We sell automation components through dealers to builders of assembly machines. They ask for an electric replacement for air cylinders: a guided electric rod cylinder that pushes, presses and positions.

1. The stroke is 250 mm. It moves 15 kg level, with the weight borne by the machine's own guide.
2. Top speed is 600 mm/s, rated thrust 70 N and pushing force 100 N.
3. The tool must not turn. Without an outside guide, the front must bear 60 N across the stroke, at rest with the rod in.
4. It returns to a position within 0.05 mm and finds its zero without a separate switch.
5. Retracted, it is at most 430 mm long, 125 mm wide and 120 mm high above its base, cables apart. It weighs at most 3.5 kg.
6. It joins our 42 mm frame range. Existing brackets fit a body 42 mm square with the rod's axis 21 mm above the base plate. They are held by M3 square nuts (DIN 562) in two rows 20 mm apart, on both sides and underneath.
7. Machine walls have four M5 screws at 100 x 33 mm. Tools have four M5 on an 18 mm square and two 3 mm dowels, 20 mm apart.
8. The driver stands in the customer's cabinet. No cable may move with the stroke, and the motor must be earthed.
9. It works indoors, dry, at 5 to 40 °C. Grit on the rod must not be carried inside.
10. A rare overrun at full load and speed must not break it.
11. Dealers must be able to grease it and exchange the motor with hand keys, without opening the body.
12. We expect to sell 1,000 a year. Factory cost should stay below 400 euros without the driver.

---

## What the loads come to

With about 0.9 kg of moving parts, 70 N accelerates the 15 kg load at 70 / 15.9 = 4.4 m/s², less friction and rotor inertia. An overrun at 600 mm/s carries 0.5 x 15.9 x 0.6² = 2.9 J, or about 3.3 J with the rotating parts. This sudden stop, not the 100 N push, loads the threads and end screws most.

## Where the motor goes, and what keeps the tool upright

| Choice | Taken | Dropped, and why |
|---|---|---|
| Motor | Folded back above the case | In line: about 450 mm long. Beside the case: 84 + 55 = 139 mm wide |
| Guidance | Two shafts, 37.5 mm either side of the rod | Keyed rod alone: its supports are 36 mm apart at full stroke, and their play lets the tool wander about 0.5 mm each way |
| Screw | Ball screw, about 90% efficient | Sliding screw at 50%: 0.3 x 2π x 0.5 / 0.012 = 79 N |
| Lead | 12 mm | 6 mm needs 6,000 r/min; 20 mm gives only 85 N |

The motor's axis lies 63 mm above the screw's. That leaves room between them for the tensioning springs and keeps the cover 108 mm above the base.

## From motor torque to push

The motor is a bought 42 mm closed-loop stepper with 0.3 N m at standstill. A 1:1 belt keeps both pulleys alike.

- **Force:** 0.3 x 2π x 0.9 / 0.012 = 141 N. The 100 N push needs 0.21 N m and the rated 70 N needs 0.15 N m.
- **Speed:** 3,000 r/min x 12 mm = 600 mm/s.
- **Belt:** 0.21 N m on a 19.1 mm pitch diameter is 22 N. Two springs of 18 N, less the motor's weight of about 4 N, leave 16 N in each strand. Under the push the slack strand keeps 16 - 11 = 5 N.
- **Bearings:** a matched angular contact pair takes thrust both ways. A push loads the retainer, whose four screws clamp with 4 x 0.3 / (0.2 x 0.003) = 2 kN.

## Rod, guides and front plate

The ball nut drives a stainless tube, 21.96 mm outside and 18 mm inside, through a threaded carrier. A lined bush guides the tube in front. An acetal ring on the carrier guides it in the case's honed bore.

The side load goes to two 10 mm shafts, each in two short ball bushes that a spacer holds 37 mm apart, middle to middle. With one long bush on each shaft I would rate the pair at 3.7 N m at rest, and 60 N upward, with the moving parts' weight, would need 4.1 N m. Thicker shafts would add to that weight.

Retracted, 60 N acts 66 mm ahead of the bushes' middle, which is 4.0 N m, or 4.4 N m upward. I rate the guides at 6 N m at rest and 1.3 N m moving. At rest, 6 N m and the 60 N put 6 / (2 x 0.037) + 60 / 4 = 96 N on a bush, whose static rating is 549 N. At full stroke the lever is 316 mm, which leaves 1.3 / 0.316 = 4 N moving. Shafts, front plate and rod end alone use about 0.9 / 0.316 = 3 N of it. At rest I allow only about 12 N there, the moving parts' own weight included, to keep the bend small. Held at the bushes' middles, the shafts bend under that load by 12 x 297.5² x (297.5 + 37) / (3 x 206,000 x 2 x 491) = 0.59 mm.

The shafts also stop rotation: 0.3 N m across 75 mm is 4 N on each. Their holes in the front plate are 0.2 mm wide of them, so they find their places before tightening.

## Stops that also set the zero

Polyurethane rings stand 2 mm beyond each end of the stroke. The driver finds zero by pushing gently against the rear one. In a full overrun I estimate a squeeze of 2.4 mm at the rear and 2.8 mm in front. As a linear spring, the rear one reaches 2 x 3.3 / 0.0024 = 2.75 kN. Polyurethane stiffens as it is squeezed, so the peak is higher, and the 3 kN that I took for the load path may not cover it. Before release the peak has to be measured, and threads and end screws worked out for it. The front ring is thicker because rod and case leave it less room to bulge.

## A body that breathes

The rod displaces 379 mm² x 250 mm = 95 cm³ of air a stroke. It passes flats on the carrier and leaves by a sintered filter in the belt housing, so it need not pass the screw's bearings. A wiper cleans the rod at the flange.

Flange and belt housing end 0.4 mm above the case's underside, so only the case bears on a base plate.

## Pieces and how to make 1,000 a year

| Pieces | Material | Process and what it asks |
|---|---|---|
| Case | Aluminium 6063-T6 | Own extrusion: grooves and screw channels run the full length; bore honed; warning to be lasered on top |
| Belt housing, guide flange, front plate | Aluminium 6061-T6 | Milled from flat bar, bearing and bush seats from one side |
| Bush housings, bush spacers, rod guide, nut carrier | Aluminium 6061-T6 | Turned, fits cut together |
| Rod; rod end | Stainless 304; 303 | Tube threaded and ground; turned |
| Guide shafts | Hardened shaft steel | Cut from ground stock, tapped in the soft core |
| Wear ring, tip support | Acetal | Turned |
| Bearing spacer | Steel 11SMnPb30 | Turned, both faces finished |
| Retainer; tension plate | S355; DC01 | Laser-cut; the plate's tabs folded |
| Tension springs | Spring steel | Coiled |
| Pulley cover, cover holders | PA6-GF30 | Moulded, with draft |
| Bumpers | TPU, 90 Shore A | Moulded, with a snap bead |
| Shaft covers | Aluminium 6063-T6 | Sawn tube |

A steel case of this section would weigh 1.8 kg instead of 0.62 kg and take the unit to about 4 kg. Die-cast housings would still need their bearing seats machined, and 1,000 a year is few to carry the dies within 400 euros a unit.

Bought parts include the motor, ball screw and nut, bearings, ball bushes, rod bush, wiper, belt, pulleys, filter, plugs and fasteners.

## Wiring

Motor and cable stand still. One 6 mm cable carries windings and resolver to a keyed ten-way plug. A 0.75 mm² wire earths the motor from an M4 screw on a bare boss.

## Building it and getting back in

1. Fit bearings, retainer, rear bumper and filter in the belt housing.
2. Join nut, wear ring and carrier on the screw, then add the tip support. Pass the screw through the bearings and tighten the locknut, holding the screw by the socket in its tip.
3. Screw on rod and rod end, slide the case over them and bolt it to the housing.
4. Bolt on the finished flange with its bushes, wiper and bumper.
5. Add cover holders, guide shafts, front plate and shaft covers.
6. Fit the screw's pulley, springs, tension plate, motor and belt. The springs set the tension and six screws lock it. The pulley cover goes on last.

To exchange the motor, a dealer removes the cover, lowers the motor 3.5 mm and lifts the belt off. The 21.5 mm pulley flanges pass through the 22.1 mm pilot slot, so the pulley comes out with the motor. It then goes on the new motor's shaft, set by gauge with its outer face 18.5 mm from the motor's face. With the tool off, grease goes in through the rod end's M5 hole.

## Check against the brief

| Need | Verdict |
|---|---|
| 250 mm stroke | Met, plus 2 mm at each end |
| 15 kg level | Met on force, with the outside guide |
| 600 mm/s; 70 N; 100 N | Both forces met near standstill, with 141 N. 600 mm/s not shown: the lead gives it at 3,000 r/min, but I have no motor torque for that speed. Not together: a stepper's torque falls with speed, so thrust over speed is to be tested. If friction alone holds it below 3,000 r/min, the motor must change |
| No turning; 60 N across | No turning: met. 60 N, retracted and at the plate's face: met every way, on my own rating of 6 N m. Sideways it makes 4.0 N m. The moving parts' weight is about 0.4 N m, which leaves 3.6 N m downward and makes it 4.4 N m upward. Further out on a tool, less is allowed |
| Return within 0.05 mm | To be tested; at 1,000 driver steps a turn, one step is 12 / 1,000 = 0.012 mm |
| Zero without a switch | Met, against the rear bumper. How closely the zero repeats is open: from 5 to 40 °C the 6 mm ring grows by about 6 x 35 x 0.00015 = 0.03 mm, and it creeps. To be tested against the 0.05 mm |
| 430 x 125 x 120 mm | Met: 388 x 110 x 108 mm |
| 3.5 kg | Met by estimate, about 2.9 kg |
| Brackets, wall, tool | Wall, tool and the rows underneath met. Missed at the sides, unless the buyer can accept the room there: the shaft covers leave 37.5 - 10 - 21 = 6.5 mm for a bracket, and must come off while it is screwed on. Beside the bush housings, on the front 71 mm of the case, and beside the cover holders, 28 mm long near its rear end, there is no room |
| Fixed cable, earth | Met |
| 5 to 40 °C, grit | To be tested; wiper and filter are fitted, but the unit is not sealed against fine dust |
| Overrun | To be tested, with the bumpers' peak force set against the 3 kN |
| Greasing, motor exchange | Motor exchange met with hand keys and a gauge for the pulley; grease goes in with the tool off, but how well it reaches the nut is to be tested |
| 400 euros | Not costed, which has to be done from quotes before release; the extrusion, housings without dies, stock belt and pulleys, and the lack of switches serve it |

I accept these weak spots:

- Side load at full stroke is small: 12 N at rest and about 4 N moving, own weight included. Moving, 1 N at most is left for a tool, so it needs the outside guide.
- The bumpers are meant for homing and a rare crash, not for stopping the load every cycle.

## Nothing holds an upright load

There is no brake, so an upright load can fall when power goes. The brief asks for level loads only, so a warning lasered on top of the case, which isn't in the model yet, and the manual are to forbid upright ones that the machine does not hold by itself.

One question goes to the buyer:

- Do the side brackets, screw heads included, fit in 6.5 mm between the bush housings and the cover holders, and may the shaft covers come off to fit them? If not, shafts and covers have to be laid out anew.

The model that follows has no such new layout. The buyer's answer holds up its release.

design.py (build123d, millimetres) builds the pieces and their assembly, and ends with product, the parts list, where each made piece names the folder of its shop programs. Its other words: bodies: what moves as one, the first standing still; joins: how the copies of a body hold; joints: a tree, each at 0 in the pose drawn; stops: copies that meet at the end of a range; couples: gears, screws, belts and cables; springs: their two ends; cables: drawn only; order: each copy with the way it comes from, and how far; show: about six seconds of the product at work; stands: false if it is held, hung or bolted down; mounted: what a wall, door or bench holds; in_place: wound, tied or threaded where it sits; yearly: how many are made in a year; spec: the ratings, loads, sizes and flows of such a product; drives: what moves each axis; tools: tool points with their payload; unit: two parts of one bought reducer or screw; tolerances: datums, sizes and fits that matter, by piece. Part 1 of 2:

FILE: design.py
"""Guided electric rod cylinder: 42 mm frame, 250 mm stroke, 12 mm lead, motor folded back over the case.

The product's x runs from the guide flange's front face (0) toward the motor. Each piece is built with its own z along
that direction, its x across the product and its y upward, about the axis that it surrounds.
"""
import math

from build123d import *


# ---- Main sizes
FRAME = 42
FRAME_R = 3
AXIS_Z = FRAME / 2
STROKE = 250
OVERTRAVEL = 2  # to the bumper at each end, for homing and tolerances
LEAD = 12
GUIDE_Y = 37.5
CORE = {3: 2.5, 4: 3.3, 5: 4.2}  # tap drills
PITCH = {3: 0.5, 4: 0.7, 5: 0.8}
CLEAR = {3: 3.4, 4: 4.5, 5: 5.5}
DRILL_POINT = 140
LEAD_IN = 0.5
EDGE = 0.3
ROOT_R = 0.6  # inside corners of mouldings
BASE_RELIEF = 0.4  # flange, belt housing and cover keep off a base plate under the case
UNDERSIDE = FRAME / 2 - BASE_RELIEF

# ---- Belt stage
BELT_PITCH = 2  # 2GT form
BELT_TEETH = 93
BELT_W = 6
BELT_BACK = 0.376
BELT_LAND = 0.254
BELT_TOOTH = [(0.216, 0.706), (0.481, 0.471), (0.68, 0)]  # half a tooth: along the belt, depth below the land
PULLEY_TEETH = 30
CENTRES = (BELT_TEETH - PULLEY_TEETH) * BELT_PITCH / 2
PULLEY_PD = PULLEY_TEETH * BELT_PITCH / math.pi
PULLEY_OD = PULLEY_PD - 2 * BELT_LAND
GROOVE_DEPTH, GROOVE_MOUTH, GROOVE_FOOT, GROOVE_R = 0.76, 1.4, 1.05, 0.4
PULLEY_BORE = 6
PULLEY_FACE = 7
CHEEK_D, CHEEK_T, CHEEK_FLARE = 21.5, 1, 0.3  # the pulleys' flanges pass through the slot of the motor's pilot
HUB_D, HUB_L = 14, 5.5
PULLEY_L = HUB_L + 2 * CHEEK_T + PULLEY_FACE

# ---- Guide flange
FLANGE_W, FLANGE_T, FLANGE_R = 110, 10, 4
MOUNT_PITCH = (100, 33)  # four M5 for the customer's wall
FLANGE_BORE = 31
SHAFT_HOLE = 16
FLANGE_SINK = (8, 4.5)  # counterbores of the case screws, open to the edge
FLANGE_NOTCH = 4
HOUSING_SINK = (6.5, 3.5)
HOUSING_PCD, HOUSING_ANGLE = 25.5, 51

# ---- Case
CASE_X, CASE_L = FLANGE_T, 315
CASE_BORE, EXTRUDED_BORE = 33, 32.5  # honed H8: it centres rod guide and belt housing, and the wear ring runs in it
PORT_PITCH, PORT_TAP = 33, 13  # four screw channels, tapped M4 at both ends, the depth
DOWEL_D, DOWEL_L, DOWEL_PROUD, DOWEL_AT = 3, 8, 3, (10, 17)  # one in each end clocks flange and belt housing
DOWEL_TIGHT, DOWEL_SLIP = DOWEL_D - 0.02, DOWEL_D + 0.03  # reamed
DOWEL_DEPTH, DOWEL_SEAT = DOWEL_PROUD + 0.5, DOWEL_L - DOWEL_PROUD + 0.5
REAM_STOCK, REAM_RUN_OUT = 0.2, 0.5  # the drill under a blind reamed hole
SLOT_PITCH = 20  # grooves for DIN 562 M3 square nuts, two on each of three sides
SLOT_MOUTH, SLOT_LIP, SLOT_W, SLOT_DEPTH, SLOT_R = 3.2, 1.5, 6, 4.5, 0.4
SLOT_SEAT_R = 0.2  # at both edges of a lip's underside: a nut bears on 10.4 mm2, with 160 MPa at 1 N m
GROOVE_NUT = (5.5, 1.8)
ENTRY_L, ENTRY_DEPTH = 8, 2  # the grooves' lips are cut away at the rear end, where nuts drop in
SIDE_ENTRY_X, SIDE_ENTRY_L = 285, 10  # and on the two sides also ahead of the cover holders
LINE_PITCH, LINE_W, LINE_DEPTH = 22, 1.2, 0.5  # two fine lines along the top

# ---- Front plate
PLATE_W, PLATE_H, PLATE_T, PLATE_R = 88, 30, 12, 4
PLATE_GAP = 16
PLATE_X = -PLATE_GAP - PLATE_T
PLATE_SINK = (9.5, 5.5)
PLATE_SEAT = 2  # shafts and rod end enter by so much
ROD_SEAT_DEPTH = PLATE_SEAT + 0.3  # the rod end bears on its collar alone
SHAFT_SEAT_D, ROD_SEAT_D = 10.2, 12  # the shafts find their places before they are tightened
LOAD_PITCH = 18  # four M5 for the load
END_HOLE_PITCH = 20  # two M4 at each end
PIN_D, PIN_DEPTH, PIN_PITCH = 3, 4, 20  # H7 holes for the load's dowels

# ---- Guides
SHAFT_D, SHAFT_L = 10, 350
SHAFT_AF, SHAFT_FLAT_L = 8, 8  # spanner flats at the rear end; only a full overrun takes them into the rear bush, by 1.8 mm, short of its balls
SHAFT_X = -PLATE_GAP - PLATE_SEAT
END_TAP, END_DRILL = 14, 18  # M5 in the shafts and the rod end
BALL_BUSH_D, BALL_BUSH_L = 19, 29  # LM10, two on each shaft
BALL_BUSH_GAP = 8  # a spacer holds them apart, so that they bear 60 N at the front plate every way
BALL_BUSH_SEAT = 5  # the front bush reaches into the flange and centres its housing
BALL_BUSH_X = (FLANGE_T - BALL_BUSH_SEAT, FLANGE_T - BALL_BUSH_SEAT + BALL_BUSH_L + BALL_BUSH_GAP)
HOUSING_D, HOUSING_L = 32, 71
HOUSING_TAP, HOUSING_DRILL = 8, 10
HOUSING_NECK = 13
TUBE_D, TUBE_WALL, TUBE_L, TUBE_SOCKET = 20, 1, 267, 8
SOCKET_D, SOCKET_SCREW_Z = TUBE_D + 0.2, HOUSING_L - TUBE_SOCKET / 2  # a set screw holds the tube; the gap vents it
SOCKET_SCREW_ANGLE = 220  # it points outward, so that a key reaches it over a base plate
TUBE_X = FLANGE_T + HOUSING_L - TUBE_SOCKET
PLUG_HEAD, PLUG_L = 2, 7
HOLDER_X = 320  # rear face
HOLDER_D, HOLDER_L, HOLDER_BORE, HOLDER_DRAFT = 24.4, 20, 20.7, 0.6
FOOT_L, FOOT_T, FOOT_SPAN, FOOT_R = 28, 4.2, (4, 14.5), 4
LEG_T, FOOT_WEB = 2.4, 1.8
FOOT_SCREW = 23.5  # ahead of the rear face; on plastic these screws take 0.4 N m
FOOT_SEAT = GUIDE_Y - FRAME / 2

# ---- Belt housing and cover; heights are above the screw's axis
BLOCK_X, BLOCK_L = CASE_X + CASE_L, 13
MOTOR_X = BLOCK_X + BLOCK_L
UPRIGHT_T, UPRIGHT_TOP = 8, 85
SPIGOT_D, SPIGOT_L = CASE_BORE - 0.04, 6.5
BEARING_ID, BEARING_OD, BEARING_W = 8, 19, 6  # 719/8 angular contact
THROAT_D, THROAT_L = 13, 4  # from the spigot's nose to the bearings
NOSE_X = BLOCK_X - SPIGOT_L
BEARING_X = NOSE_X + THROAT_L
VENT_D, VENT_Y, VENT_X = 3, 14, 329.5  # the 95 cm3 that the rod displaces pass a filter on the far side
VENT_TAP, VENT_DRILL = 5.5, 8  # M5
BREATHER_AF, BREATHER_HEAD, BREATHER_THREAD = 8, 4, 4
KEY_WAY_W, KEY_WAY_DEPTH = 3, 3  # a key reaches each pulley's set screws with motor and belt in place
POCKET_D = 32
RETAINER_Z = BEARING_X + 2 * BEARING_W - MOTOR_X
POCKET_Z = RETAINER_Z - 0.3  # the outer rings stand proud by more than their widths stray, so that the retainer clamps them
RETAINER_D, RETAINER_BORE, RETAINER_T, RETAINER_PCD = 31.7, 16.5, 3, 25  # its screws take 0.3 N m, which clamps with 2 kN
RETAINER_TAP, RETAINER_DRILL = 7.5, 9.5
BLOCK_SINK = (7.4, 4.5)
BLOCK_NOTCH = 4  # the lower two counterbores are open to the underside
SLIDE = (-3.5, 1)  # the motor's travel for lifting the belt over a flange and tightening it
PILOT_SLOT = 22.1
COVER_SCREWS = (21, 45)
BLIND_TAP, BLIND_DRILL = 5.8, 6.6
SPRING_Y, SPRING_FOOT = 10, 21
SPRING_D, SPRING_WIRE, SPRING_COILS, SPRING_FITTED, SPRING_FREE = 5.5, 0.8, 9, 15, 19  # 18 N each
SPRING_POCKET_W, SPRING_POCKET_L, SPRING_POCKET_DEPTH, SPRING_POCKET_R = 6, 22, 6.3, 1.5  # room for a free spring and a tab behind it
SPRING_SEAT_W = 9.4  # a cross slot keeps the cutter's radius off the spring's seat
SPRING_Z = UPRIGHT_T - 3.4
TENSION_W, TENSION_T, TENSION_SPAN, TENSION_R = 37.5, 1.5, (22, 82), 2
TENSION_LIFT = SPRING_FREE - SPRING_FITTED + 0.5  # the plate is laid on so much higher, clear of the free springs
SEMS_WASHER = (6, 0.5)  # captive under the heads of motor and tension screws
TENSION_WINDOW, TENSION_BAY = 23, (27.8, 44)
TAB_W, TAB_L, TAB_R = 5, 5.8, 1
TAB_ROOT = SPRING_FOOT + SPRING_FITTED - TAB_R
COVER_TOP, COVER_DEPTH, COVER_R, COVER_BEVEL, COVER_EDGE = 87, 22, 4, 5, 1.5
COVER_WALL, COVER_DRAFT = 1.6, 1
COVER_BOSS_D, COVER_WELL_D, COVER_FLOOR = 9, 6.2, 3
LIMITER_D, LIMITER_BORE = 4.8, 3.2  # knurled sleeves bear the cover screws' 1 N m
COVER_DIMPLE = (12, 0.6)  # leaves 1 mm behind the motor's shaft

# ---- Ball screw, nut and rod, drawn retracted
SCREW_D, SCREW_L = 10, 307
TRACK_D, TRACK_CIRCLE, TRACK_RUN_OUT = 2.5, 10.4, 4  # the ball track ends short of the shoulder, and is open at the tip, where the nut goes on
SCREW_JOURNAL, SCREW_THREAD_END, SCREW_END = 14.5, 19.5, 34  # behind its shoulder
TIP_D, TIP_L = 6, 10
TIP_KEY, TIP_KEY_DEPTH = 3, 4  # a hexagon socket holds the screw while its locknut is tightened
CLIP_GROOVE, CLIP_SLOT, CLIP_T, CLIP_AT = 5.7, 0.8, 0.7, 7  # DIN 471
SHAFT_FLAT = 2.5  # from the axis of a 6 mm shaft end
SPACER_D, SPACER_L = 11, 3
LOCKNUT_AF, LOCKNUT_H = 13, 4  # 2.5 N m close the matched inner rings, which sets the preload
NUT_D, NUT_L, NUT_FLANGE_D, NUT_FLANGE_T, NUT_PCD = 20, 20, 32, 6.5, 25
NUT_SINK = (6, 3.3)  # the screws' heads lie below the face that meets the bumper
NUT_AF = 27  # flats on nut and carrier take a spanner, and let air pass under the wear ring
# The bumpers, of 90 Shore A, catch an overrun; the front one is thicker, as it has less room to bulge between rod and case.
REAR_BUMPER = (22, 14, 6)  # seat, bore, thickness
FRONT_BUMPER = (29, 23, 8)
BUMPER_SEAT, BUMPER_PLAY, BUMPER_DRAFT = 2, 0.2, 1
BEAD_D, BEAD_T = 0.8, 0.7  # a bumper's bead, by so much larger than its seat
UNDERCUT_D, UNDERCUT_W = 1, 0.9  # the groove at the seat's floor that the bead snaps into
REAR_STOP_X = NOSE_X + BUMPER_SEAT - REAR_BUMPER[2]
CARRIER_L, CARRIER_NOSE, CARRIER_BORE = 34, 10, 12
CARRIER_TAP, CARRIER_DRILL = 8, 10
CARRIER_VENT_D, CARRIER_VENT_Z = 2, 12  # the rod's inside breathes here and not through the nut
CARRIER_X = REAR_STOP_X - OVERTRAVEL - NUT_FLANGE_T - CARRIER_L
WEAR_D, WEAR_BORE, WEAR_L = CASE_BORE - 0.1, 29.9, 13.9  # it bears at 1.8 mrad of tilt, before the rod's bush is on its edges
WEAR_GAP = 2  # the ring is slit, so that warmth and damp close its gap and not its play
ROD_STOCK, ROD_D, ROD_BORE = 22, 21.96, 18  # ground to f7 for its bush
ROD_THREAD, ROD_PITCH, ROD_TAP = 19, 1, 12  # M19 x 1; seven turns hold more than the tube's wall does
RELIEF_D, RELIEF_W = 17.4, 2
ROD_END_COLLAR, ROD_END_THREAD, ROD_END_AF = 6, 9, 19
ROD_X = -PLATE_GAP + ROD_END_COLLAR
ROD_L = CARRIER_X + CARRIER_NOSE - ROD_X
FRONT_STOP_X = ROD_X + ROD_L - STROKE - OVERTRAVEL
ROD_GUIDE_L = FRONT_STOP_X - FRONT_BUMPER[2] + BUMPER_SEAT
ROD_BUSH_D, ROD_BUSH_L, ROD_BUSH_X = 25, 15, 5.5
WIPER_D, WIPER_L, WIPER_GRIP = 28, 4, 1.2  # its free lip is by so much smaller than the rod
WIPER_MOUTH, WIPER_X = 26, 1  # the land that closes the wiper's groove
SUPPORT_D, SUPPORT_BORE, SUPPORT_L = ROD_BORE - 0.25, TIP_D + 0.04, 6.9  # it slides in the tube's unmachined bore, also when warm
SUPPORT_HOLE, SUPPORT_PCD = 2, 12.6  # for air, and for grease that goes in through the rod end's M5 hole

# ---- Pulleys
SCREW_PULLEY_X = BEARING_X + SCREW_THREAD_END
BELT_X = SCREW_PULLEY_X + HUB_L + CHEEK_T + PULLEY_FACE / 2
PULLEY_SETTING = 18.5  # by gauge, from the motor's face to its pulley's outer face
MOTOR_PULLEY_X = MOTOR_X + PULLEY_SETTING - PULLEY_L
SCREW_FLAT_ANGLE, MOTOR_FLAT_ANGLE = 0, 90
SET_SCREWS = ((0, SHAFT_FLAT), (90, PULLEY_BORE / 2))  # angle and tip: one bears on the shaft's flat, one beside it

# ---- Motor; lengths are ahead of its mounting face
MOTOR_PITCH, MOTOR_TAP = 31, 4.5  # the standard 42 mm motor face, M3; the screws enter by 4
PILOT_D, PILOT_H = 22, 2
MOTOR_SHAFT_L, MOTOR_FLAT_L = 20, 15
FRONT_BELL, STATOR_END, REAR_BELL, MOTOR_L = 9.5, 29, 48, 64
BELL_R, STATOR_S, STATOR_R = 5, 41.4, 7
OUTLET_REACH, OUTLET_H = 25, 34  # the cable side of rear bell and sensor cover
NAMEPLATE_D, NAMEPLATE_T, CAP_SINK = 32, 0.4, 2.2
STATOR_BORE, SLOT_CIRCLE, POLES, POLE_W, ROTOR_TEETH = 26, 36.6, 8, 3.2, 50
COIL_SPAN, COIL_T = (14.8, 17.4), 2.8
WINDING_ROOM, MOTOR_HUB = 37, 20
MOTOR_BEARING = (6, 17, 6)
FRONT_BEARING_Z, REAR_BEARING_Z = -7.5, -40.5
BELL_RELIEF_D, BELL_RELIEF_DEPTH = 13, 0.5  # the front bell bears on its bearing's outer ring alone
WAVE_BORE, WAVE_FREE = 13, 0.8  # the wave washer presses on the rear bearing's outer ring
SENSOR_D, SENSOR_BORE, SENSOR_Z, SENSOR_T = 31, 18.4, -52, 5
BOARD_Z, WINDING_LEADS_Z, SENSOR_LEADS_Z = -35.5, -37.3, -45.3
JUNCTION = (9, 13, 18)  # connector cover: height, width, length
JUNCTION_Z, HEADER_Y = -41, 28
EARTH_AT = (-12, -35)
EARTH_PAD_D, EARTH_FACE, EARTH_TAP = 10, OUTLET_REACH + 0.5, 7  # a boss, machined flat and bare
RING_T, RING_BARREL, RING_NECK, RING_SLEEVE = 0.75, 3.3, 7, 10
EARTH_WASHER_T, LOCK_WASHER_T, EARTH_SCREW_L = 0.8, 0.5, 8
CABLE_D = 6
CABLE_PLUG, CABLE_PLUG_AT = (20, 22, 10), (355, 57)

LOW = (Align.CENTER, Align.CENTER, Align.MIN)


# ---- Hole patterns
def square(across, up=None, about=0):
    return [(i * across / 2, about + k * (up or across) / 2) for i, k in ((-1, -1), (1, -1), (1, 1), (-1, 1))]


def bolt_circle(pcd, count, start, about=0):
    turns = [math.radians(start + 360 * k / count) for k in range(count)]
    return [(about + pcd / 2 * math.cos(t), pcd / 2 * math.sin(t)) for t in turns]


PORTS = square(PORT_PITCH)
LOWER_PORTS = PORTS[:2]
GUIDES = [(-GUIDE_Y, 0), (GUIDE_Y, 0)]
PLATE_SCREWS = [GUIDES[0], (0, 0), GUIDES[1]]
LOAD_HOLES = square(LOAD_PITCH)
END_HOLES = square(2 * GUIDE_Y, END_HOLE_PITCH)
PIN_HOLES = [(0, -PIN_PITCH / 2), (0, PIN_PITCH / 2)]
MOUNT_HOLES = square(*MOUNT_PITCH)
HOUSING_HOLES = bolt_circle(HOUSING_PCD, 2, HOUSING_ANGLE)
HOUSING_SCREWS = [(y + u, v) for y, _ in GUIDES for u, v in HOUSING_HOLES]
NUT_HOLES = bolt_circle(NUT_PCD, 4, 45)
SUPPORT_HOLES = bolt_circle(SUPPORT_PCD, 3, 90)
RETAINER_HOLES = bolt_circle(RETAINER_PCD, 4, 45)
MOTOR_HOLES = square(MOTOR_PITCH)
MOTOR_SCREWS = square(MOTOR_PITCH, about=CENTRES)
TENSION_SCREWS = [(-MOTOR_PITCH / 2, CENTRES), (MOTOR_PITCH / 2, CENTRES)]
COVER_HOLES = [(0, v) for v in COVER_SCREWS]
CAP_SCREWS, TIE_SCREWS = MOTOR_HOLES[0::2], MOTOR_HOLES[1::2]


# ---- Turned contours, front to rear: (diameter, z) or (diameter, z, chamfer)
def contour(corners, inside=False):
    """The corners with their chamfers cut, as (diameter, z) points."""
    way = 1 if inside else -1
    path = [Vector(d / 2, z) for d, z, *_ in corners]
    path = [path[0] + Vector(way, 0), *path, path[-1] + Vector(way, 0)]
    points = []
    for before, here, after, corner in zip(path, path[1:], path[2:], corners):
        points += [here + (near - here).normalized() * corner[2] for near in (before, after)] if len(corner) > 2 else [here]
    return [(round(2 * p.X, 4), round(p.Y, 4)) for p in points]


def sleeve(outer, bore, length, outer_edge=EDGE, bore_edge=EDGE):
    return contour([(outer, 0, outer_edge), (outer, length, outer_edge)]), contour([(bore, 0, bore_edge), (bore, length, bore_edge)], True)


BUSH_FLOOR = 2 * BALL_BUSH_L + BALL_BUSH_GAP - BALL_BUSH_SEAT + 0.1
BUSH_HOUSING = (
    contour([(HOUSING_D, 0, EDGE), (HOUSING_D, HOUSING_L, 1.5)]),
    contour([(BALL_BUSH_D, 0, LEAD_IN), (BALL_BUSH_D, BUSH_FLOOR), (HOUSING_NECK, BUSH_FLOOR), (HOUSING_NECK, HOUSING_L - TUBE_SOCKET),
             (SOCKET_D, HOUSING_L - TUBE_SOCKET), (SOCKET_D, HOUSING_L, LEAD_IN)], True))
ROD_GUIDE = (
    contour([(FLANGE_BORE - 0.04, 0, LEAD_IN), (FLANGE_BORE - 0.04, FLANGE_T), (SPIGOT_D, FLANGE_T), (SPIGOT_D, ROD_GUIDE_L, LEAD_IN)]),
    contour([(WIPER_MOUTH, 0, EDGE), (WIPER_MOUTH, WIPER_X), (WIPER_D, WIPER_X), (WIPER_D, WIPER_X + WIPER_L),
             (ROD_BUSH_D, WIPER_X + WIPER_L, LEAD_IN), (ROD_BUSH_D, ROD_BUSH_X + ROD_BUSH_L),
             (FRONT_BUMPER[1], ROD_BUSH_X + ROD_BUSH_L), (FRONT_BUMPER[1], ROD_GUIDE_L - BUMPER_SEAT),
             (FRONT_BUMPER[0] + UNDERCUT_D, ROD_GUIDE_L - BUMPER_SEAT), (FRONT_BUMPER[0] + UNDERCUT_D, ROD_GUIDE_L - BUMPER_SEAT + UNDERCUT_W),
             (FRONT_BUMPER[0], ROD_GUIDE_L - BUMPER_SEAT + UNDERCUT_W), (FRONT_BUMPER[0], ROD_GUIDE_L, EDGE)], True))
ROD = (
    contour([(ROD_D, 0, EDGE), (ROD_D, ROD_L, EDGE)]),
    contour([(ROD_THREAD, 0), (ROD_THREAD, ROD_TAP), (ROD_BORE, ROD_TAP), (ROD_BORE, ROD_L - ROD_TAP), (ROD_THREAD, ROD_L - ROD_TAP), (ROD_THREAD, ROD_L)], True))
ROD_END_SHOULDER = PLATE_SEAT + ROD_END_COLLAR
ROD_END_L = ROD_END_SHOULDER + ROD_END_THREAD
ROD_END = (
    contour([(ROD_SEAT_D - 0.05, 0, EDGE), (ROD_SEAT_D - 0.05, PLATE_SEAT), (ROD_D, PLATE_SEAT, LEAD_IN), (ROD_D, ROD_END_SHOULDER, EDGE),
             (RELIEF_D, ROD_END_SHOULDER), (RELIEF_D, ROD_END_SHOULDER + RELIEF_W), (ROD_THREAD, ROD_END_SHOULDER + RELIEF_W), (ROD_THREAD, ROD_END_L, 0.8)]),
    contour([(5, 0), (5, END_TAP), (CORE[5], END_TAP), (CORE[5], ROD_END_L)], True))
CARRIER_THREAD, CARRIER_COLLAR = CARRIER_NOSE - RELIEF_W, CARRIER_L - WEAR_L - 0.1
NUT_CARRIER = (
    contour([(ROD_THREAD, 0, 0.8), (ROD_THREAD, CARRIER_THREAD), (RELIEF_D, CARRIER_THREAD), (RELIEF_D, CARRIER_NOSE),
             (NUT_FLANGE_D, CARRIER_NOSE, EDGE), (NUT_FLANGE_D, CARRIER_COLLAR),
             (WEAR_BORE - 0.02, CARRIER_COLLAR), (WEAR_BORE - 0.02, CARRIER_L, EDGE)]),
    contour([(CARRIER_BORE, 0, LEAD_IN), (CARRIER_BORE, CARRIER_L - NUT_L - 0.5), (NUT_D, CARRIER_L - NUT_L - 0.5), (NUT_D, CARRIER_L, LEAD_IN)], True))
WEAR_RING = sleeve(WEAR_D, WEAR_BORE, WEAR_L)
TIP_SUPPORT = sleeve(SUPPORT_D, SUPPORT_BORE, SUPPORT_L, LEAD_IN)
BEARING_SPACER = sleeve(SPACER_D, BEARING_ID + 0.1, SPACER_L, 0.2, 0.2)
BUSH_SPACER = sleeve(BALL_BUSH_D - 0.1, SHAFT_HOLE, BALL_BUSH_GAP, 0.2, 0.2)


# ---- Sketches and features that several pieces share
def half_section(outside, inside):
    with BuildSketch(Plane.XZ) as section:
        Polygon(*[(d / 2, z) for d, z in outside + inside[::-1]], align=None)
    return section.sketch


def turned(outside, inside):
    with BuildPart() as body:
        revolve(half_section(outside, inside), Axis.Z)
    return body.part


def blind_tapped(size, tap, drill):
    """The room of a blind tapped hole that runs down from z = 0."""
    point = CORE[size] / 2 / math.tan(math.radians(DRILL_POINT / 2))
    return turned([(size, 0), (size, -tap), (CORE[size], -tap), (CORE[size], -drill)], [(0, 0), (0, -drill - point)])


def blind_reamed(d, depth):
    """The room of a blind reamed hole that runs down from z = 0."""
    drilled = round(d - REAM_STOCK, 1)
    point = drilled / 2 / math.tan(math.radians(DRILL_POINT / 2))
    outside = contour([(d, -depth), (d, 0, EDGE)], True)[::-1] + [(drilled, -depth), (drilled, -depth - REAM_RUN_OUT)]
    return turned(outside, [(0, 0), (0, -depth - REAM_RUN_OUT - point)])


def flats(across, start, length):
    """What two spanner flats take away."""
    with BuildPart() as room:
        with Locations((-across, 0, start), (across, 0, start)):
            Box(across, across, length, align=LOW)
    return room.part


def standing(width, top, radius):
    """A rounded outline from the relieved underside up to that height above the axis."""
    with BuildSketch() as outline:
        with Locations((0, -UNDERSIDE)):
            RectangleRounded(width, top + UNDERSIDE, radius, align=(Align.CENTER, Align.MIN))
    return outline.sketch


def rims(face, diameter):
    return face.edges().filter_by(GeomType.CIRCLE).filter_by(lambda e: abs(2 * e.radius - diameter) < 1e-3)


def face_at(part, z):
    return part.faces().filter_by(Plane.XY).filter_by(lambda f: abs(f.center().Z - z) < 1e-3).sort_by(SortBy.AREA)[-1]


def case_section(bore=CASE_BORE):
    with BuildSketch() as groove:
        with Locations((-SLOT_DEPTH, 0)):
            Rectangle(SLOT_DEPTH - SLOT_LIP, SLOT_W, align=(Align.MIN, Align.CENTER))
        Rectangle(2 * SLOT_LIP + 1, SLOT_MOUTH)
        fillet(groove.vertices().group_by(Axis.X)[0], SLOT_R)
        fillet(groove.vertices().filter_by(lambda v: abs(v.X + SLOT_LIP) < 1e-3), SLOT_SEAT_R)
    with BuildSketch() as section:
        RectangleRounded(FRAME, FRAME, FRAME_R)
        with PolarLocations(FRAME / 2, 3, 180, 270):
            with Locations((0, -SLOT_PITCH / 2), (0, SLOT_PITCH / 2)):
                add(groove.sketch, mode=Mode.SUBTRACT)
        outermost = section.vertices().filter_by(lambda v: abs(max(abs(v.X), abs(v.Y)) - FRAME / 2) < 1e-3)
        fillet(outermost.filter_by(lambda v: min(abs(v.X), abs(v.Y)) < FRAME / 2 - FRAME_R - 1), SLOT_R)
        with Locations((-LINE_PITCH / 2, FRAME / 2), (LINE_PITCH / 2, FRAME / 2)):
            RectangleRounded(LINE_W, 2 * LINE_DEPTH, SLOT_R, mode=Mode.SUBTRACT)
        Circle(bore / 2, mode=Mode.SUBTRACT)
        with Locations(*PORTS):
            Circle(CORE[4] / 2, mode=Mode.SUBTRACT)
    return section.sketch


def pulley_grooves():
    with BuildSketch() as groove:
        Polygon((0.2, GROOVE_MOUTH / 2), (-GROOVE_DEPTH, GROOVE_FOOT / 2), (-GROOVE_DEPTH, -GROOVE_FOOT / 2), (0.2, -GROOVE_MOUTH / 2), align=None)
        fillet(groove.vertices().sort_by(Axis.X)[:2], GROOVE_R)
    with BuildSketch() as grooves:
        with PolarLocations(PULLEY_OD / 2, PULLEY_TEETH, 180 / PULLEY_TEETH):
            add(groove.sketch)
    return grooves.sketch


def radial(angle, radius, z):
    """A place whose z points outward from the axis."""
    return Pos(0, 0, z) * Rot(0, 0, angle) * Pos(radius, 0, 0) * Rot(0, 90, 0)


# ---- Made pieces: the fixed link
def make_case():
    with BuildPart() as case:
        extrude(case_section(), amount=CASE_L)
        for z, turn in ((0, 180), (CASE_L, 0)):
            with Locations(*[Location((u, v, z), (turn, 0, 0)) for u, v in PORTS]):
                Hole(4 / 2, PORT_TAP)
            with Locations(Location((*DOWEL_AT, z), (turn, 0, 0))):
                add(blind_reamed(DOWEL_TIGHT, DOWEL_SEAT), mode=Mode.SUBTRACT)
        chamfer(rims(face_at(case, 0), CASE_BORE) + rims(face_at(case, CASE_L), CASE_BORE), EDGE)
        for turns, middle, length in (((0, 180, 270), CASE_L, 2 * ENTRY_L), ((0, 180), SIDE_ENTRY_X - CASE_X, SIDE_ENTRY_L)):
            with BuildSketch(*[Plane.YZ.rotated((0, 0, turn)).offset(FRAME / 2) for turn in turns]):
                with Locations((-SLOT_PITCH / 2, middle), (SLOT_PITCH / 2, middle)):
                    SlotOverall(length, SLOT_W, rotation=90)
            extrude(amount=-ENTRY_DEPTH, mode=Mode.SUBTRACT)
    return case.part


def make_guide_flange():
    with BuildPart() as flange:
        extrude(standing(FLANGE_W, FRAME / 2, FLANGE_R), amount=FLANGE_T)
        chamfer([e for z in (0, FLANGE_T) for e in face_at(flange, z).edges()], EDGE)
        with BuildSketch():
            Circle(FLANGE_BORE / 2)
            for points, d in ((GUIDES, SHAFT_HOLE), (MOUNT_HOLES, 5), (PORTS, CLEAR[4]), (HOUSING_SCREWS, CLEAR[3])):
                with Locations(*points):
                    Circle(d / 2)
        extrude(amount=FLANGE_T, mode=Mode.SUBTRACT)
        with BuildSketch():
            with Locations(*PORTS):
                Circle(FLANGE_SINK[0] / 2)
            with Locations(*square(PORT_PITCH, FRAME)):
                Rectangle(FLANGE_NOTCH, FRAME - PORT_PITCH)
        extrude(amount=FLANGE_SINK[1], mode=Mode.SUBTRACT)
        with Locations(*HOUSING_SCREWS):
            Cylinder(HOUSING_SINK[0] / 2, HOUSING_SINK[1], align=LOW, mode=Mode.SUBTRACT)
        with Locations(*[(u, v, FLANGE_T) for u, v in GUIDES]):
            Hole(BALL_BUSH_D / 2, BALL_BUSH_SEAT)
        with Locations((*DOWEL_AT, FLANGE_T)):
            add(blind_reamed(DOWEL_SLIP, DOWEL_DEPTH), mode=Mode.SUBTRACT)
        chamfer(rims(face_at(flange, FLANGE_T), BALL_BUSH_D) + rims(face_at(flange, FLANGE_T), FLANGE_BORE), EDGE)
    return flange.part


def make_bush_housing():
    with BuildPart() as housing:
        revolve(half_section(*BUSH_HOUSING), Axis.Z)
        with Locations(*[Location((u, v, 0), (180, 0, 0)) for u, v in HOUSING_HOLES]):
            add(blind_tapped(3, HOUSING_TAP, HOUSING_DRILL), mode=Mode.SUBTRACT)
        with Locations(radial(SOCKET_SCREW_ANGLE, 0, SOCKET_SCREW_Z)):
            Cylinder(3 / 2, HOUSING_D, align=LOW, mode=Mode.SUBTRACT)
    return housing.part


def make_bush_spacer():
    with BuildPart() as spacer:
        revolve(half_section(*BUSH_SPACER), Axis.Z)
    return spacer.part


def make_rod_guide():
    with BuildPart() as guide:
        revolve(half_section(*ROD_GUIDE), Axis.Z)
    return guide.part


def spring_pockets():
    with BuildSketch() as pockets:
        with Locations((-SPRING_Y, SPRING_FOOT), (SPRING_Y, SPRING_FOOT)):
            RectangleRounded(SPRING_POCKET_W, SPRING_POCKET_L, SPRING_POCKET_R, align=(Align.CENTER, Align.MIN))
            SlotOverall(SPRING_SEAT_W, 2 * SPRING_POCKET_R, align=(Align.CENTER, Align.MIN))
    return pockets.sketch


def make_belt_housing():
    with BuildPart() as housing:
        extrude(standing(FRAME, UPRIGHT_TOP, FRAME_R), amount=UPRIGHT_T)
        extrude(standing(FRAME, FRAME / 2, FRAME_R), amount=-BLOCK_L)
        nose = -BLOCK_L - SPIGOT_L
        with Locations((0, 0, nose)):
            Cylinder(SPIGOT_D / 2, SPIGOT_L, align=LOW)
            Cylinder(REAR_BUMPER[0] / 2, BUMPER_SEAT, align=LOW, mode=Mode.SUBTRACT)
        chamfer(face_at(housing, nose).edges(), EDGE)
        with Locations((0, 0, nose + BUMPER_SEAT - UNDERCUT_W)):
            Cylinder((REAR_BUMPER[0] + UNDERCUT_D) / 2, UNDERCUT_W, align=LOW, mode=Mode.SUBTRACT)
        with Locations((0, 0, UPRIGHT_T)):
            Hole(THROAT_D / 2)
            Hole(BEARING_OD / 2, UPRIGHT_T + MOTOR_X - BEARING_X)
            Hole(POCKET_D / 2, UPRIGHT_T - POCKET_Z)
            with Locations(*PORTS):
                CounterBoreHole(CLEAR[4] / 2, BLOCK_SINK[0] / 2, BLOCK_SINK[1])
            with Locations(*TENSION_SCREWS, COVER_HOLES[1]):
                Hole(3 / 2)
            with Locations(COVER_HOLES[0]):
                add(blind_tapped(3, BLIND_TAP, BLIND_DRILL), mode=Mode.SUBTRACT)
        with BuildSketch(Plane.XY.offset(UPRIGHT_T)):
            with Locations(*LOWER_PORTS):
                Rectangle(BLOCK_NOTCH, FRAME - PORT_PITCH, align=(Align.CENTER, Align.MAX))
        extrude(amount=-BLOCK_SINK[1], mode=Mode.SUBTRACT)
        chamfer(rims(face_at(housing, POCKET_Z), BEARING_OD), EDGE)
        with Locations(*[(u, v, POCKET_Z) for u, v in RETAINER_HOLES]):
            add(blind_tapped(3, RETAINER_TAP, RETAINER_DRILL), mode=Mode.SUBTRACT)
        with BuildSketch():
            for points, width in (([(0, CENTRES)], PILOT_SLOT), (MOTOR_SCREWS, CLEAR[3])):
                with Locations(*[(u, v + sum(SLIDE) / 2) for u, v in points]):
                    SlotCenterToCenter(SLIDE[1] - SLIDE[0], width, rotation=90)
        extrude(amount=UPRIGHT_T, mode=Mode.SUBTRACT)
        extrude(Pos(0, 0, UPRIGHT_T) * spring_pockets(), amount=-SPRING_POCKET_DEPTH, mode=Mode.SUBTRACT)
        with BuildSketch(Plane.XY.offset(UPRIGHT_T)):
            for height, angle in ((0, SCREW_FLAT_ANGLE), (CENTRES, MOTOR_FLAT_ANGLE)):
                with Locations((0, height)):
                    Rectangle(FRAME, KEY_WAY_W, angle, align=(Align.MIN, Align.CENTER))
        extrude(amount=-KEY_WAY_DEPTH, mode=Mode.SUBTRACT)
        with Locations(Location((*DOWEL_AT, -BLOCK_L), (180, 0, 0))):
            add(blind_reamed(DOWEL_SLIP, DOWEL_DEPTH), mode=Mode.SUBTRACT)
        with Locations((VENT_Y, 0, nose)):
            Cylinder(VENT_D / 2, VENT_X - NOSE_X, align=LOW, mode=Mode.SUBTRACT)
        with Locations(radial(0, FRAME / 2, VENT_X - MOTOR_X)):
            add(blind_tapped(5, VENT_TAP, VENT_DRILL), mode=Mode.SUBTRACT)
    return housing.part


def make_bearing_retainer():
    with BuildPart() as retainer:
        with BuildSketch():
            Circle(RETAINER_D / 2)
            Circle(RETAINER_BORE / 2, mode=Mode.SUBTRACT)
            with Locations(*RETAINER_HOLES):
                Circle(CLEAR[3] / 2, mode=Mode.SUBTRACT)
        extrude(amount=RETAINER_T)
    return retainer.part


def tension_plate_flat(tongue=0):
    """The plate's flat part; with a tongue of that length for each tab, it is the blank."""
    relief = TENSION_BAY[0] / 2 - SPRING_Y - TAB_W / 2
    with BuildSketch() as flat:
        with Locations((0, sum(TENSION_SPAN) / 2)):
            RectangleRounded(TENSION_W, TENSION_SPAN[1] - TENSION_SPAN[0], TENSION_R)
        with Locations((0, TAB_ROOT)):
            Rectangle(2 * SPRING_Y - TAB_W, 2 * TAB_ROOT, mode=Mode.SUBTRACT)
            Rectangle(TENSION_BAY[0], TENSION_BAY[1] - TAB_ROOT, align=(Align.CENTER, Align.MIN), mode=Mode.SUBTRACT)
            with GridLocations(TENSION_BAY[0] - relief, 0, 2, 1):
                SlotCenterToCenter(relief, relief, rotation=90, mode=Mode.SUBTRACT)
        with Locations((0, CENTRES)):
            Circle(TENSION_WINDOW / 2, mode=Mode.SUBTRACT)
            Rectangle(TENSION_WINDOW, CENTRES - TENSION_BAY[1], align=(Align.CENTER, Align.MAX), mode=Mode.SUBTRACT)
        fillet(flat.vertices().filter_by(lambda v: min(abs(v.Y - TENSION_BAY[1]), abs(v.Y - TENSION_SPAN[0])) < 1e-3 and abs(v.X) < MOTOR_PITCH / 2), 0.8)
        if tongue:
            with Locations((-SPRING_Y, TAB_ROOT), (SPRING_Y, TAB_ROOT)):
                Rectangle(TAB_W, tongue, align=(Align.CENTER, Align.MIN))
        with Locations(*MOTOR_SCREWS):
            Circle(CLEAR[3] / 2, mode=Mode.SUBTRACT)
        with Locations(*[(u, v - (SLIDE[0] + TENSION_LIFT) / 2) for u, v in TENSION_SCREWS]):
            SlotCenterToCenter(TENSION_LIFT - SLIDE[0], CLEAR[3], rotation=90, mode=Mode.SUBTRACT)
    return flat.sketch


def make_tension_plate():
    with BuildPart() as plate:
        extrude(tension_plate_flat(), amount=TENSION_T)
        with BuildSketch(Plane.YZ.offset(-SPRING_Y), Plane.YZ.offset(SPRING_Y)):
            with Locations((TAB_ROOT, -TAB_R)):
                Circle(TAB_R + TENSION_T)
                Circle(TAB_R, mode=Mode.SUBTRACT)
                Rectangle(TAB_L, TAB_L, align=Align.MIN, mode=Mode.INTERSECT)
            with Locations((TAB_ROOT + TAB_R, -TAB_L)):
                Rectangle(TENSION_T, TAB_L - TAB_R, align=Align.MIN)
        extrude(amount=TAB_W / 2, both=True)
    return plate.part


def make_tension_spring():
    with BuildPart() as spring:
        Cylinder(SPRING_D / 2, SPRING_FITTED, align=LOW)
        Hole(SPRING_D / 2 - SPRING_WIRE)
    return spring.part


COVER_SLOPE = math.tan(math.radians(COVER_DRAFT))
HOOD_UNDERSIDE = COVER_TOP + UPRIGHT_T * COVER_SLOPE - COVER_WALL


def cover_body(inset):
    """The cover's outside (inset 0) or its room (inset by the wall), from the housing's front face rearward."""
    grow, depth = UPRIGHT_T * COVER_SLOPE - inset, COVER_DEPTH - inset
    with BuildPart() as body:
        with BuildSketch():
            with Locations((0, (COVER_TOP - UNDERSIDE) / 2)):
                RectangleRounded(FRAME + 2 * grow, COVER_TOP + UNDERSIDE + 2 * grow, COVER_R + grow)
        extrude(amount=depth, taper=COVER_DRAFT)
        back = FRAME / 2 - COVER_BEVEL - inset * math.tan(math.radians(22.5))
        with BuildSketch(Plane.XZ):
            Polygon((-back - depth, 0), (back + depth, 0), (back, depth), (-back, depth), align=None)
        extrude(amount=2 * COVER_TOP, both=True, mode=Mode.INTERSECT)
        fillet([e for e in body.edges() if e.bounding_box().min.Z > depth / 2], max(COVER_EDGE - inset, ROOT_R))
    return body.part


def under_hood(reach=COVER_TOP + FRAME):
    """All that lies ahead of the cover's rim and below its hood."""
    with BuildPart() as room:
        with BuildSketch(Plane.YZ):
            Polygon((-reach, 0), (HOOD_UNDERSIDE, 0), (HOOD_UNDERSIDE - UPRIGHT_T * COVER_SLOPE, UPRIGHT_T), (-reach, UPRIGHT_T), align=None)
        extrude(amount=reach, both=True)
    return room.part


def make_pulley_cover():
    with BuildPart() as cover:
        add(cover_body(0))
        add(cover_body(COVER_WALL), mode=Mode.SUBTRACT)
        add(under_hood(), mode=Mode.SUBTRACT)
        with BuildSketch(Plane.XY.offset(UPRIGHT_T)):
            with Locations(*COVER_HOLES):
                Circle(COVER_BOSS_D / 2)
        extrude(amount=COVER_DEPTH - UPRIGHT_T - COVER_WALL / 2, taper=-COVER_DRAFT)
        fillet([wire.edge() for wire in face_at(cover, COVER_DEPTH - COVER_WALL).inner_wires()], ROOT_R)
        with BuildSketch(Plane.XY.offset(UPRIGHT_T + COVER_FLOOR)):
            with Locations(*COVER_HOLES):
                Circle(COVER_WELL_D / 2)
        extrude(amount=COVER_DEPTH, taper=-COVER_DRAFT, mode=Mode.SUBTRACT)
        fillet(rims(cover, COVER_WELL_D), ROOT_R / 2)
        with Locations(*COVER_HOLES):
            Hole(LIMITER_D / 2 - 0.02)
        with Locations((0, CENTRES, COVER_DEPTH - COVER_WALL)):
            Cone(COVER_DIMPLE[0] / 2, COVER_DIMPLE[0] / 2 - 3 * COVER_DIMPLE[1], COVER_DIMPLE[1], align=LOW, mode=Mode.SUBTRACT)
    return cover.part


def make_shaft_cover():
    with BuildPart() as tube:
        Cylinder(TUBE_D / 2, TUBE_L, align=LOW)
        Hole(TUBE_D / 2 - TUBE_WALL)
    return tube.part


FOOT_HOLES = [(FOOT_SEAT, side * SLOT_PITCH / 2, -FOOT_SCREW) for side in (-1, 1)]
FOOT_GRIP = FOOT_T - (FOOT_SCREW - 3) * math.tan(math.radians(HOLDER_DRAFT))


def holder_bore():
    with BuildPart() as bore:
        with BuildSketch():
            Circle(HOLDER_BORE / 2)
        extrude(amount=-HOLDER_L, taper=HOLDER_DRAFT)
    return bore.part


def make_cover_holder():
    with BuildPart() as holder:
        with BuildSketch():
            with Locations((FOOT_SEAT - FOOT_T, 0)):
                Rectangle(FOOT_T + 1, 2 * FOOT_SPAN[1], align=(Align.MIN, Align.CENTER))
                Rectangle(2 * (FOOT_T - FOOT_WEB), 2 * FOOT_SPAN[0], mode=Mode.SUBTRACT)
        extrude(amount=-FOOT_L, taper=HOLDER_DRAFT)
        corners = face_at(holder, -FOOT_L).edges().sort_by(Axis.Y)
        fillet([corners[0], corners[-1]], FOOT_R)
        with BuildSketch():
            with Locations(*[(FOOT_SEAT - FOOT_WEB, side * (FOOT_SPAN[0] + LEG_T / 2)) for side in (-1, 1)]):
                Rectangle(FOOT_SEAT - FOOT_WEB - HOLDER_BORE / 4, LEG_T, align=(Align.MAX, Align.CENTER))
        extrude(amount=-HOLDER_L, taper=HOLDER_DRAFT)
        with BuildSketch():
            Circle(HOLDER_D / 2)
        extrude(amount=-HOLDER_L, taper=HOLDER_DRAFT)
        lengthwise = holder.edges().filter_by(lambda e: e.bounding_box().size.Z > HOLDER_L - 1)
        fillet(lengthwise.filter_by(lambda e: 1 < abs(e.center().Y) < SLOT_PITCH / 2), ROOT_R)
        add(holder_bore(), mode=Mode.SUBTRACT)
        split(bisect_by=Plane.YZ.offset(FOOT_SEAT), keep=Keep.BOTTOM)
        with Locations(*[Location(p, (0, 90, 0)) for p in FOOT_HOLES]):
            Hole(CLEAR[3] / 2, FOOT_T)
    return holder.part


def bumper(seat, bore, thickness):
    """A ring that stands in its seat at z = 0."""
    with BuildPart() as ring:
        with BuildSketch():
            Circle((seat - BUMPER_PLAY) / 2)
            Circle(bore / 2, mode=Mode.SUBTRACT)
        extrude(amount=thickness, taper=BUMPER_DRAFT)
        with BuildSketch():
            Circle((seat + BEAD_D) / 2)
            Circle(seat / 2 - 1, mode=Mode.SUBTRACT)
        extrude(amount=BEAD_T)
    return ring.part


def make_front_bumper():
    return bumper(*FRONT_BUMPER)


def make_rear_bumper():
    return bumper(*REAR_BUMPER)


# ---- Made pieces: the moving link
def make_front_plate():
    with BuildPart() as plate:
        with BuildSketch():
            RectangleRounded(PLATE_W, PLATE_H, PLATE_R)
        extrude(amount=PLATE_T)
        chamfer([e for z in (0, PLATE_T) for e in face_at(plate, z).edges()], EDGE)
        with Locations(Plane.XY.rotated((180, 0, 0))):
            with Locations(*PLATE_SCREWS):
                CounterBoreHole(CLEAR[5] / 2, PLATE_SINK[0] / 2, PLATE_SINK[1])
            with Locations(*LOAD_HOLES):
                Hole(5 / 2)
            with Locations(*END_HOLES):
                Hole(4 / 2)
            with Locations(*PIN_HOLES):
                Hole(PIN_D / 2, PIN_DEPTH)
                Hole(PIN_D / 2 - 0.1, PIN_DEPTH + 1)
        with Locations((0, 0, PLATE_T)):
            Hole(ROD_SEAT_D / 2, ROD_SEAT_DEPTH)
            with Locations(*GUIDES):
                Hole(SHAFT_SEAT_D / 2, PLATE_SEAT)
        chamfer(rims(face_at(plate, PLATE_T), ROD_SEAT_D) + rims(face_at(plate, PLATE_T), SHAFT_SEAT_D), EDGE)
    return plate.part


def make_guide_shaft():
    with BuildPart() as shaft:
        Cylinder(SHAFT_D / 2, SHAFT_L, align=LOW)
        chamfer(shaft.edges().filter_by(GeomType.CIRCLE), LEAD_IN)
        with Locations(Rot(180, 0, 0)):
            add(blind_tapped(5, END_TAP, END_DRILL), mode=Mode.SUBTRACT)
        add(flats(SHAFT_AF, SHAFT_L - SHAFT_FLAT_L, SHAFT_FLAT_L), mode=Mode.SUBTRACT)
    return shaft.part


def make_rod():
    with BuildPart() as rod:
        revolve(half_section(*ROD), Axis.Z)
    return rod.part


def make_rod_end():
    with BuildPart() as end:
        revolve(half_section(*ROD_END), Axis.Z)
        add(flats(ROD_END_AF, 0, ROD_END_SHOULDER), mode=Mode.SUBTRACT)
    return end.part


def make_nut_carrier():
    with BuildPart() as carrier:
        revolve(half_section(*NUT_CARRIER), Axis.Z)
        with Locations(*[(u, v, CARRIER_L) for u, v in NUT_HOLES]):
            add(blind_tapped(3, CARRIER_TAP, CARRIER_DRILL), mode=Mode.SUBTRACT)
        add(flats(NUT_AF, 0, CARRIER_L), mode=Mode.SUBTRACT)
        with Locations(radial(0, 0, CARRIER_VENT_Z)):
            Cylinder(CARRIER_VENT_D / 2, NUT_AF, align=LOW, mode=Mode.SUBTRACT)
    return carrier.part


def make_wear_ring():
    with BuildPart() as ring:
        revolve(half_section(*WEAR_RING), Axis.Z)
        Box(WEAR_GAP, WEAR_D, WEAR_L, align=(Align.CENTER, Align.MIN, Align.MIN), mode=Mode.SUBTRACT)
    return ring.part


# ---- Made pieces: the drive
def make_tip_support():
    with BuildPart() as support:
        revolve(half_section(*TIP_SUPPORT), Axis.Z)
        with Locations(*SUPPORT_HOLES):
            Hole(SUPPORT_HOLE / 2)
    return support.part


def make_bearing_spacer():
    with BuildPart() as spacer:
        revolve(half_section(*BEARING_SPACER), Axis.Z)
    return spacer.part


# ---- Bought pieces: ball screw, bearings, seals, pulleys and belt
def ball_track():
    """One turn of the groove."""
    with BuildPart() as turn:
        with BuildSketch(Plane.XZ):
            with Locations((TRACK_CIRCLE / 2, 0)):
                Circle(TRACK_D / 2)
        sweep(path=Helix(LEAD, LEAD, TRACK_CIRCLE / 2), is_frenet=True)
    return turn.part


def make_ball_screw():
    tip, clip = -SCREW_L - TIP_L, -SCREW_L - CLIP_AT
    outside = contour([
        (TIP_D, tip, LEAD_IN), (TIP_D, clip - CLIP_SLOT), (CLIP_GROOVE, clip - CLIP_SLOT), (CLIP_GROOVE, clip), (TIP_D, clip), (TIP_D, -SCREW_L),
        (SCREW_D, -SCREW_L, LEAD_IN), (SCREW_D, 0), (BEARING_ID, 0), (BEARING_ID, SCREW_JOURNAL - 1.5), (BEARING_ID - 1.4, SCREW_JOURNAL - 1.5),
        (BEARING_ID - 1.4, SCREW_JOURNAL), (BEARING_ID, SCREW_JOURNAL), (BEARING_ID, SCREW_THREAD_END, EDGE), (PULLEY_BORE - 0.01, SCREW_THREAD_END),
        (PULLEY_BORE - 0.01, SCREW_END, LEAD_IN)])
    with BuildPart() as screw:
        revolve(half_section(outside, [(0, tip), (0, SCREW_END)]), Axis.Z)
        with Locations(*[(0, 0, -TRACK_RUN_OUT - (k + 1) * LEAD) for k in range(math.ceil(SCREW_L / LEAD))]):
            add(ball_track(), mode=Mode.SUBTRACT)
        with Locations(radial(SCREW_FLAT_ANGLE, SHAFT_FLAT, SCREW_END)):
            Box(2 * (PULLEY_L - 1), PULLEY_BORE, 1, align=LOW, mode=Mode.SUBTRACT)
        with BuildSketch(Plane.XY.offset(tip)):
            RegularPolygon(TIP_KEY / 2, 6, major_radius=False)
        extrude(amount=TIP_KEY_DEPTH, mode=Mode.SUBTRACT)
    return screw.part


def make_ball_nut():
    with BuildPart() as nut:
        Cylinder(NUT_FLANGE_D / 2, NUT_FLANGE_T, align=LOW)
        add(flats(NUT_AF, 0, NUT_FLANGE_T), mode=Mode.SUBTRACT)
        with Locations(*[(u, v, NUT_FLANGE_T) for u, v in NUT_HOLES]):
            CounterBoreHole(CLEAR[3] / 2, NUT_SINK[0] / 2, NUT_SINK[1])
        with Locations((0, 0, -NUT_L)):
            Cylinder(NUT_D / 2 - 0.01, NUT_L, align=LOW)
        chamfer(face_at(nut, -NUT_L).edges(), LEAD_IN)
        Hole(SCREW_D / 2 + 0.03)
        with Locations((0, 0, -NUT_L), (0, 0, NUT_FLANGE_T)):  # seats of the wipers
            Cylinder(SCREW_D / 2 + 1.5, 2, mode=Mode.SUBTRACT)
        with Locations(radial(90, NUT_D / 2, -NUT_L / 3), radial(270, NUT_D / 2, -2 * NUT_L / 3)):  # plugs of the ball returns
            Hole(3, 0.8)
    return nut.part


BALL_D, BALL_CIRCLE, BALL_COUNT = 3.2, (BEARING_ID + BEARING_OD) / 2, 10
SEAL_GAP, SEAL_INSET, SEAL_T = 0.1, 0.3, 0.5


def make_thrust_bearing_inner():
    with BuildPart() as ring:
        revolve(half_section(*sleeve(BALL_CIRCLE - 2.3, BEARING_ID, BEARING_W, 0.1)), Axis.Z)
        with Locations((0, 0, BEARING_W / 2)):
            Torus(BALL_CIRCLE / 2, BALL_D / 2 + 0.02, mode=Mode.SUBTRACT)
    return ring.part


def make_thrust_bearing_outer():
    """Its back, with the high shoulder, lies at z = BEARING_W."""
    low, high = BALL_CIRCLE + BALL_D - 0.2, BALL_CIRCLE + 2.3
    with BuildPart() as ring:
        revolve(half_section(contour([(BEARING_OD, 0, EDGE), (BEARING_OD, BEARING_W, EDGE)]),
                             [(low, 0), (low, BEARING_W / 2), (high, BEARING_W / 2), (high, BEARING_W)]), Axis.Z)
        with BuildSketch(Plane.XY.offset(SEAL_INSET), Plane.XY.offset(BEARING_W - SEAL_INSET - SEAL_T)):
            Circle(BEARING_OD / 2 - 1)
            Circle((BALL_CIRCLE - 2.3) / 2 + SEAL_GAP, mode=Mode.SUBTRACT)
        extrude(amount=SEAL_T)
        with Locations((0, 0, BEARING_W / 2)):
            with PolarLocations(BALL_CIRCLE / 2, BALL_COUNT, 180 / BALL_COUNT):
                Sphere(BALL_D / 2, rotation=(0, 90, 0))
    return ring.part

def make_ball_bush():
    with BuildPart() as bush:
        revolve(half_section(*sleeve(BALL_BUSH_D, SHAFT_D + 0.04, BALL_BUSH_L, 0.4, 0.1)), Axis.Z)
        with BuildSketch(Plane.XY.offset(3.5), Plane.XY.offset(BALL_BUSH_L - 4.8)):  # grooves for retaining rings
            Circle(BALL_BUSH_D)
            Circle(BALL_BUSH_D / 2 - 0.5, mode=Mode.SUBTRACT)
        extrude(amount=1.3, mode=Mode.SUBTRACT)
        with Locations((0, 0, 0), (0, 0, BALL_BUSH_L)):  # the end seals lie a little inside the sleeve
            Cylinder(7.7, 1.2, mode=Mode.SUBTRACT)
    return bush.part


def make_rod_bush():
    return turned(*sleeve(ROD_BUSH_D, ROD_STOCK, ROD_BUSH_L, LEAD_IN))


def make_rod_wiper():
    """Its heel fills the groove from z = 0; its lip reaches out through the mouth."""
    tip = -WIPER_X - 1
    return turned([(ROD_D + 1, tip), (WIPER_MOUTH - 0.4, -WIPER_X), (WIPER_MOUTH - 0.4, 0), *contour([(WIPER_D, 0), (WIPER_D, WIPER_L, LEAD_IN)])],
                  [(ROD_D - WIPER_GRIP, tip), (ROD_D + 1.5, 1), (ROD_D + 1.5, WIPER_L)])


def make_breather():
    with BuildPart() as breather:
        with BuildSketch():
            RegularPolygon(BREATHER_AF / 2, 6, major_radius=False)
        extrude(amount=BREATHER_HEAD)
        with Locations((0, 0, -BREATHER_THREAD)):
            Cylinder(5 / 2, BREATHER_THREAD, align=LOW)
            Cylinder(VENT_D / 2, BREATHER_THREAD + BREATHER_HEAD / 2, align=LOW, mode=Mode.SUBTRACT)
        with Locations((0, 0, BREATHER_HEAD)):  # the sintered disc lies a little inside the rim
            Hole(BREATHER_AF / 2 - 0.8, 0.4)
    return breather.part


def make_pulley():
    """Its hub stands on z = 0."""
    front, rear = HUB_L + CHEEK_T, PULLEY_L - CHEEK_T
    outside = contour([(HUB_D, 0, EDGE), (HUB_D, HUB_L), (CHEEK_D, HUB_L), (CHEEK_D, front - CHEEK_FLARE), (PULLEY_OD, front),
                       (PULLEY_OD, rear), (CHEEK_D, rear + CHEEK_FLARE), (CHEEK_D, PULLEY_L)])
    with BuildPart() as pulley:
        revolve(half_section(outside, contour([(PULLEY_BORE, 0, EDGE), (PULLEY_BORE, PULLEY_L, EDGE)], True)), Axis.Z)
        extrude(Pos(0, 0, front) * pulley_grooves(), amount=PULLEY_FACE, mode=Mode.SUBTRACT)
        with Locations(*[radial(angle, 0, HUB_L / 2) for angle, _ in SET_SCREWS]):
            Cylinder(3 / 2, HUB_D, align=LOW, mode=Mode.SUBTRACT)
    return pulley.part


def make_circlip():
    inner, lug, gap = CLIP_GROOVE / 2, 2.7, 1.5
    with BuildPart() as ring:
        with BuildSketch():
            with Locations((0, 0.25)):
                Circle(inner + 1.05)
            with Locations((0, -0.6 * inner)):
                Rectangle(6.3, inner + lug, align=(Align.CENTER, Align.MAX))
            Circle(inner + lug, mode=Mode.INTERSECT)
            Circle(inner, mode=Mode.SUBTRACT)
            Rectangle(gap, inner + 2 * lug, align=(Align.CENTER, Align.MAX), mode=Mode.SUBTRACT)
            with Locations((-2, -3.9), (2, -3.9)):
                Circle(0.6, mode=Mode.SUBTRACT)
        extrude(amount=CLIP_T)
    return ring.part


def make_tube_plug():
    bore = TUBE_D - 2 * TUBE_WALL
    ribs = [point for z in (-PLUG_L, -PLUG_L + 2.2, -PLUG_L + 4.4) for point in ((bore - 1.6, z), (bore + 0.06, z + 0.8), (bore + 0.06, z + 1.3), (bore - 1.6, z + 1.3))]
    with BuildPart() as plug:
        revolve(half_section(ribs + [(bore - 1.6, 0), (TUBE_D, 0), (TUBE_D, PLUG_HEAD)], [(bore - 4, -PLUG_L), (bore - 4, 0), (0, 0), (0, PLUG_HEAD)]), Axis.Z)
        fillet(face_at(plug, PLUG_HEAD).edges(), 0.8)
    return plug.part


def on_belt(s, h):
    """The point that lies s along the loop, from the left of the screw's pulley, and h outside the pitch line."""
    r, wrap = PULLEY_PD / 2, PULLEY_TEETH * BELT_PITCH / 2
    if s >= CENTRES + wrap:
        u, v = on_belt(s - CENTRES - wrap, h)
        return -u, CENTRES - v
    if s < CENTRES:
        return -r - h, s
    return -(r + h) * math.cos((s - CENTRES) / r), CENTRES + (r + h) * math.sin((s - CENTRES) / r)


def make_belt():
    tooth = [(-u, depth) for u, depth in BELT_TOOTH[::-1]] + BELT_TOOTH
    with BuildPart() as belt:
        with BuildSketch():
            SlotCenterPoint((0, CENTRES / 2), (0, CENTRES), PULLEY_PD + 2 * BELT_BACK)
            Polygon(*[on_belt((k + 0.5) * BELT_PITCH + u, -BELT_LAND - depth) for k in range(BELT_TEETH) for u, depth in tooth][::-1], align=None, mode=Mode.SUBTRACT)
        extrude(amount=BELT_W / 2, both=True)
    return belt.part


# ---- Bought pieces: the motor, about its mounting face
def motor_outline(outlet=False):
    with BuildSketch() as outline:
        RectangleRounded(FRAME, FRAME, BELL_R)
        if outlet:
            RectangleRounded(OUTLET_REACH, OUTLET_H, BELL_R, align=(Align.MIN, Align.CENTER))
    return outline.sketch


def make_motor_front_bell():
    with BuildPart() as bell:
        extrude(motor_outline(), amount=-FRONT_BELL)
        Cylinder(PILOT_D / 2, PILOT_H, align=LOW)
        chamfer(face_at(bell, PILOT_H).edges(), EDGE)
        with Locations((0, 0, -FRONT_BELL)):
            Cylinder(WINDING_ROOM / 2, 5, align=LOW, mode=Mode.SUBTRACT)
        with Locations((0, 0, FRONT_BEARING_Z)):
            Cylinder(MOTOR_HUB / 2, 4, align=LOW)
            Cylinder(MOTOR_BEARING[1] / 2, MOTOR_BEARING[2], align=LOW, mode=Mode.SUBTRACT)
            Cylinder(BELL_RELIEF_D / 2, MOTOR_BEARING[2] + BELL_RELIEF_DEPTH, align=LOW, mode=Mode.SUBTRACT)
        Hole(PULLEY_BORE / 2 + 0.5)
        with Locations(*MOTOR_HOLES):
            Hole(3 / 2)
    return bell.part
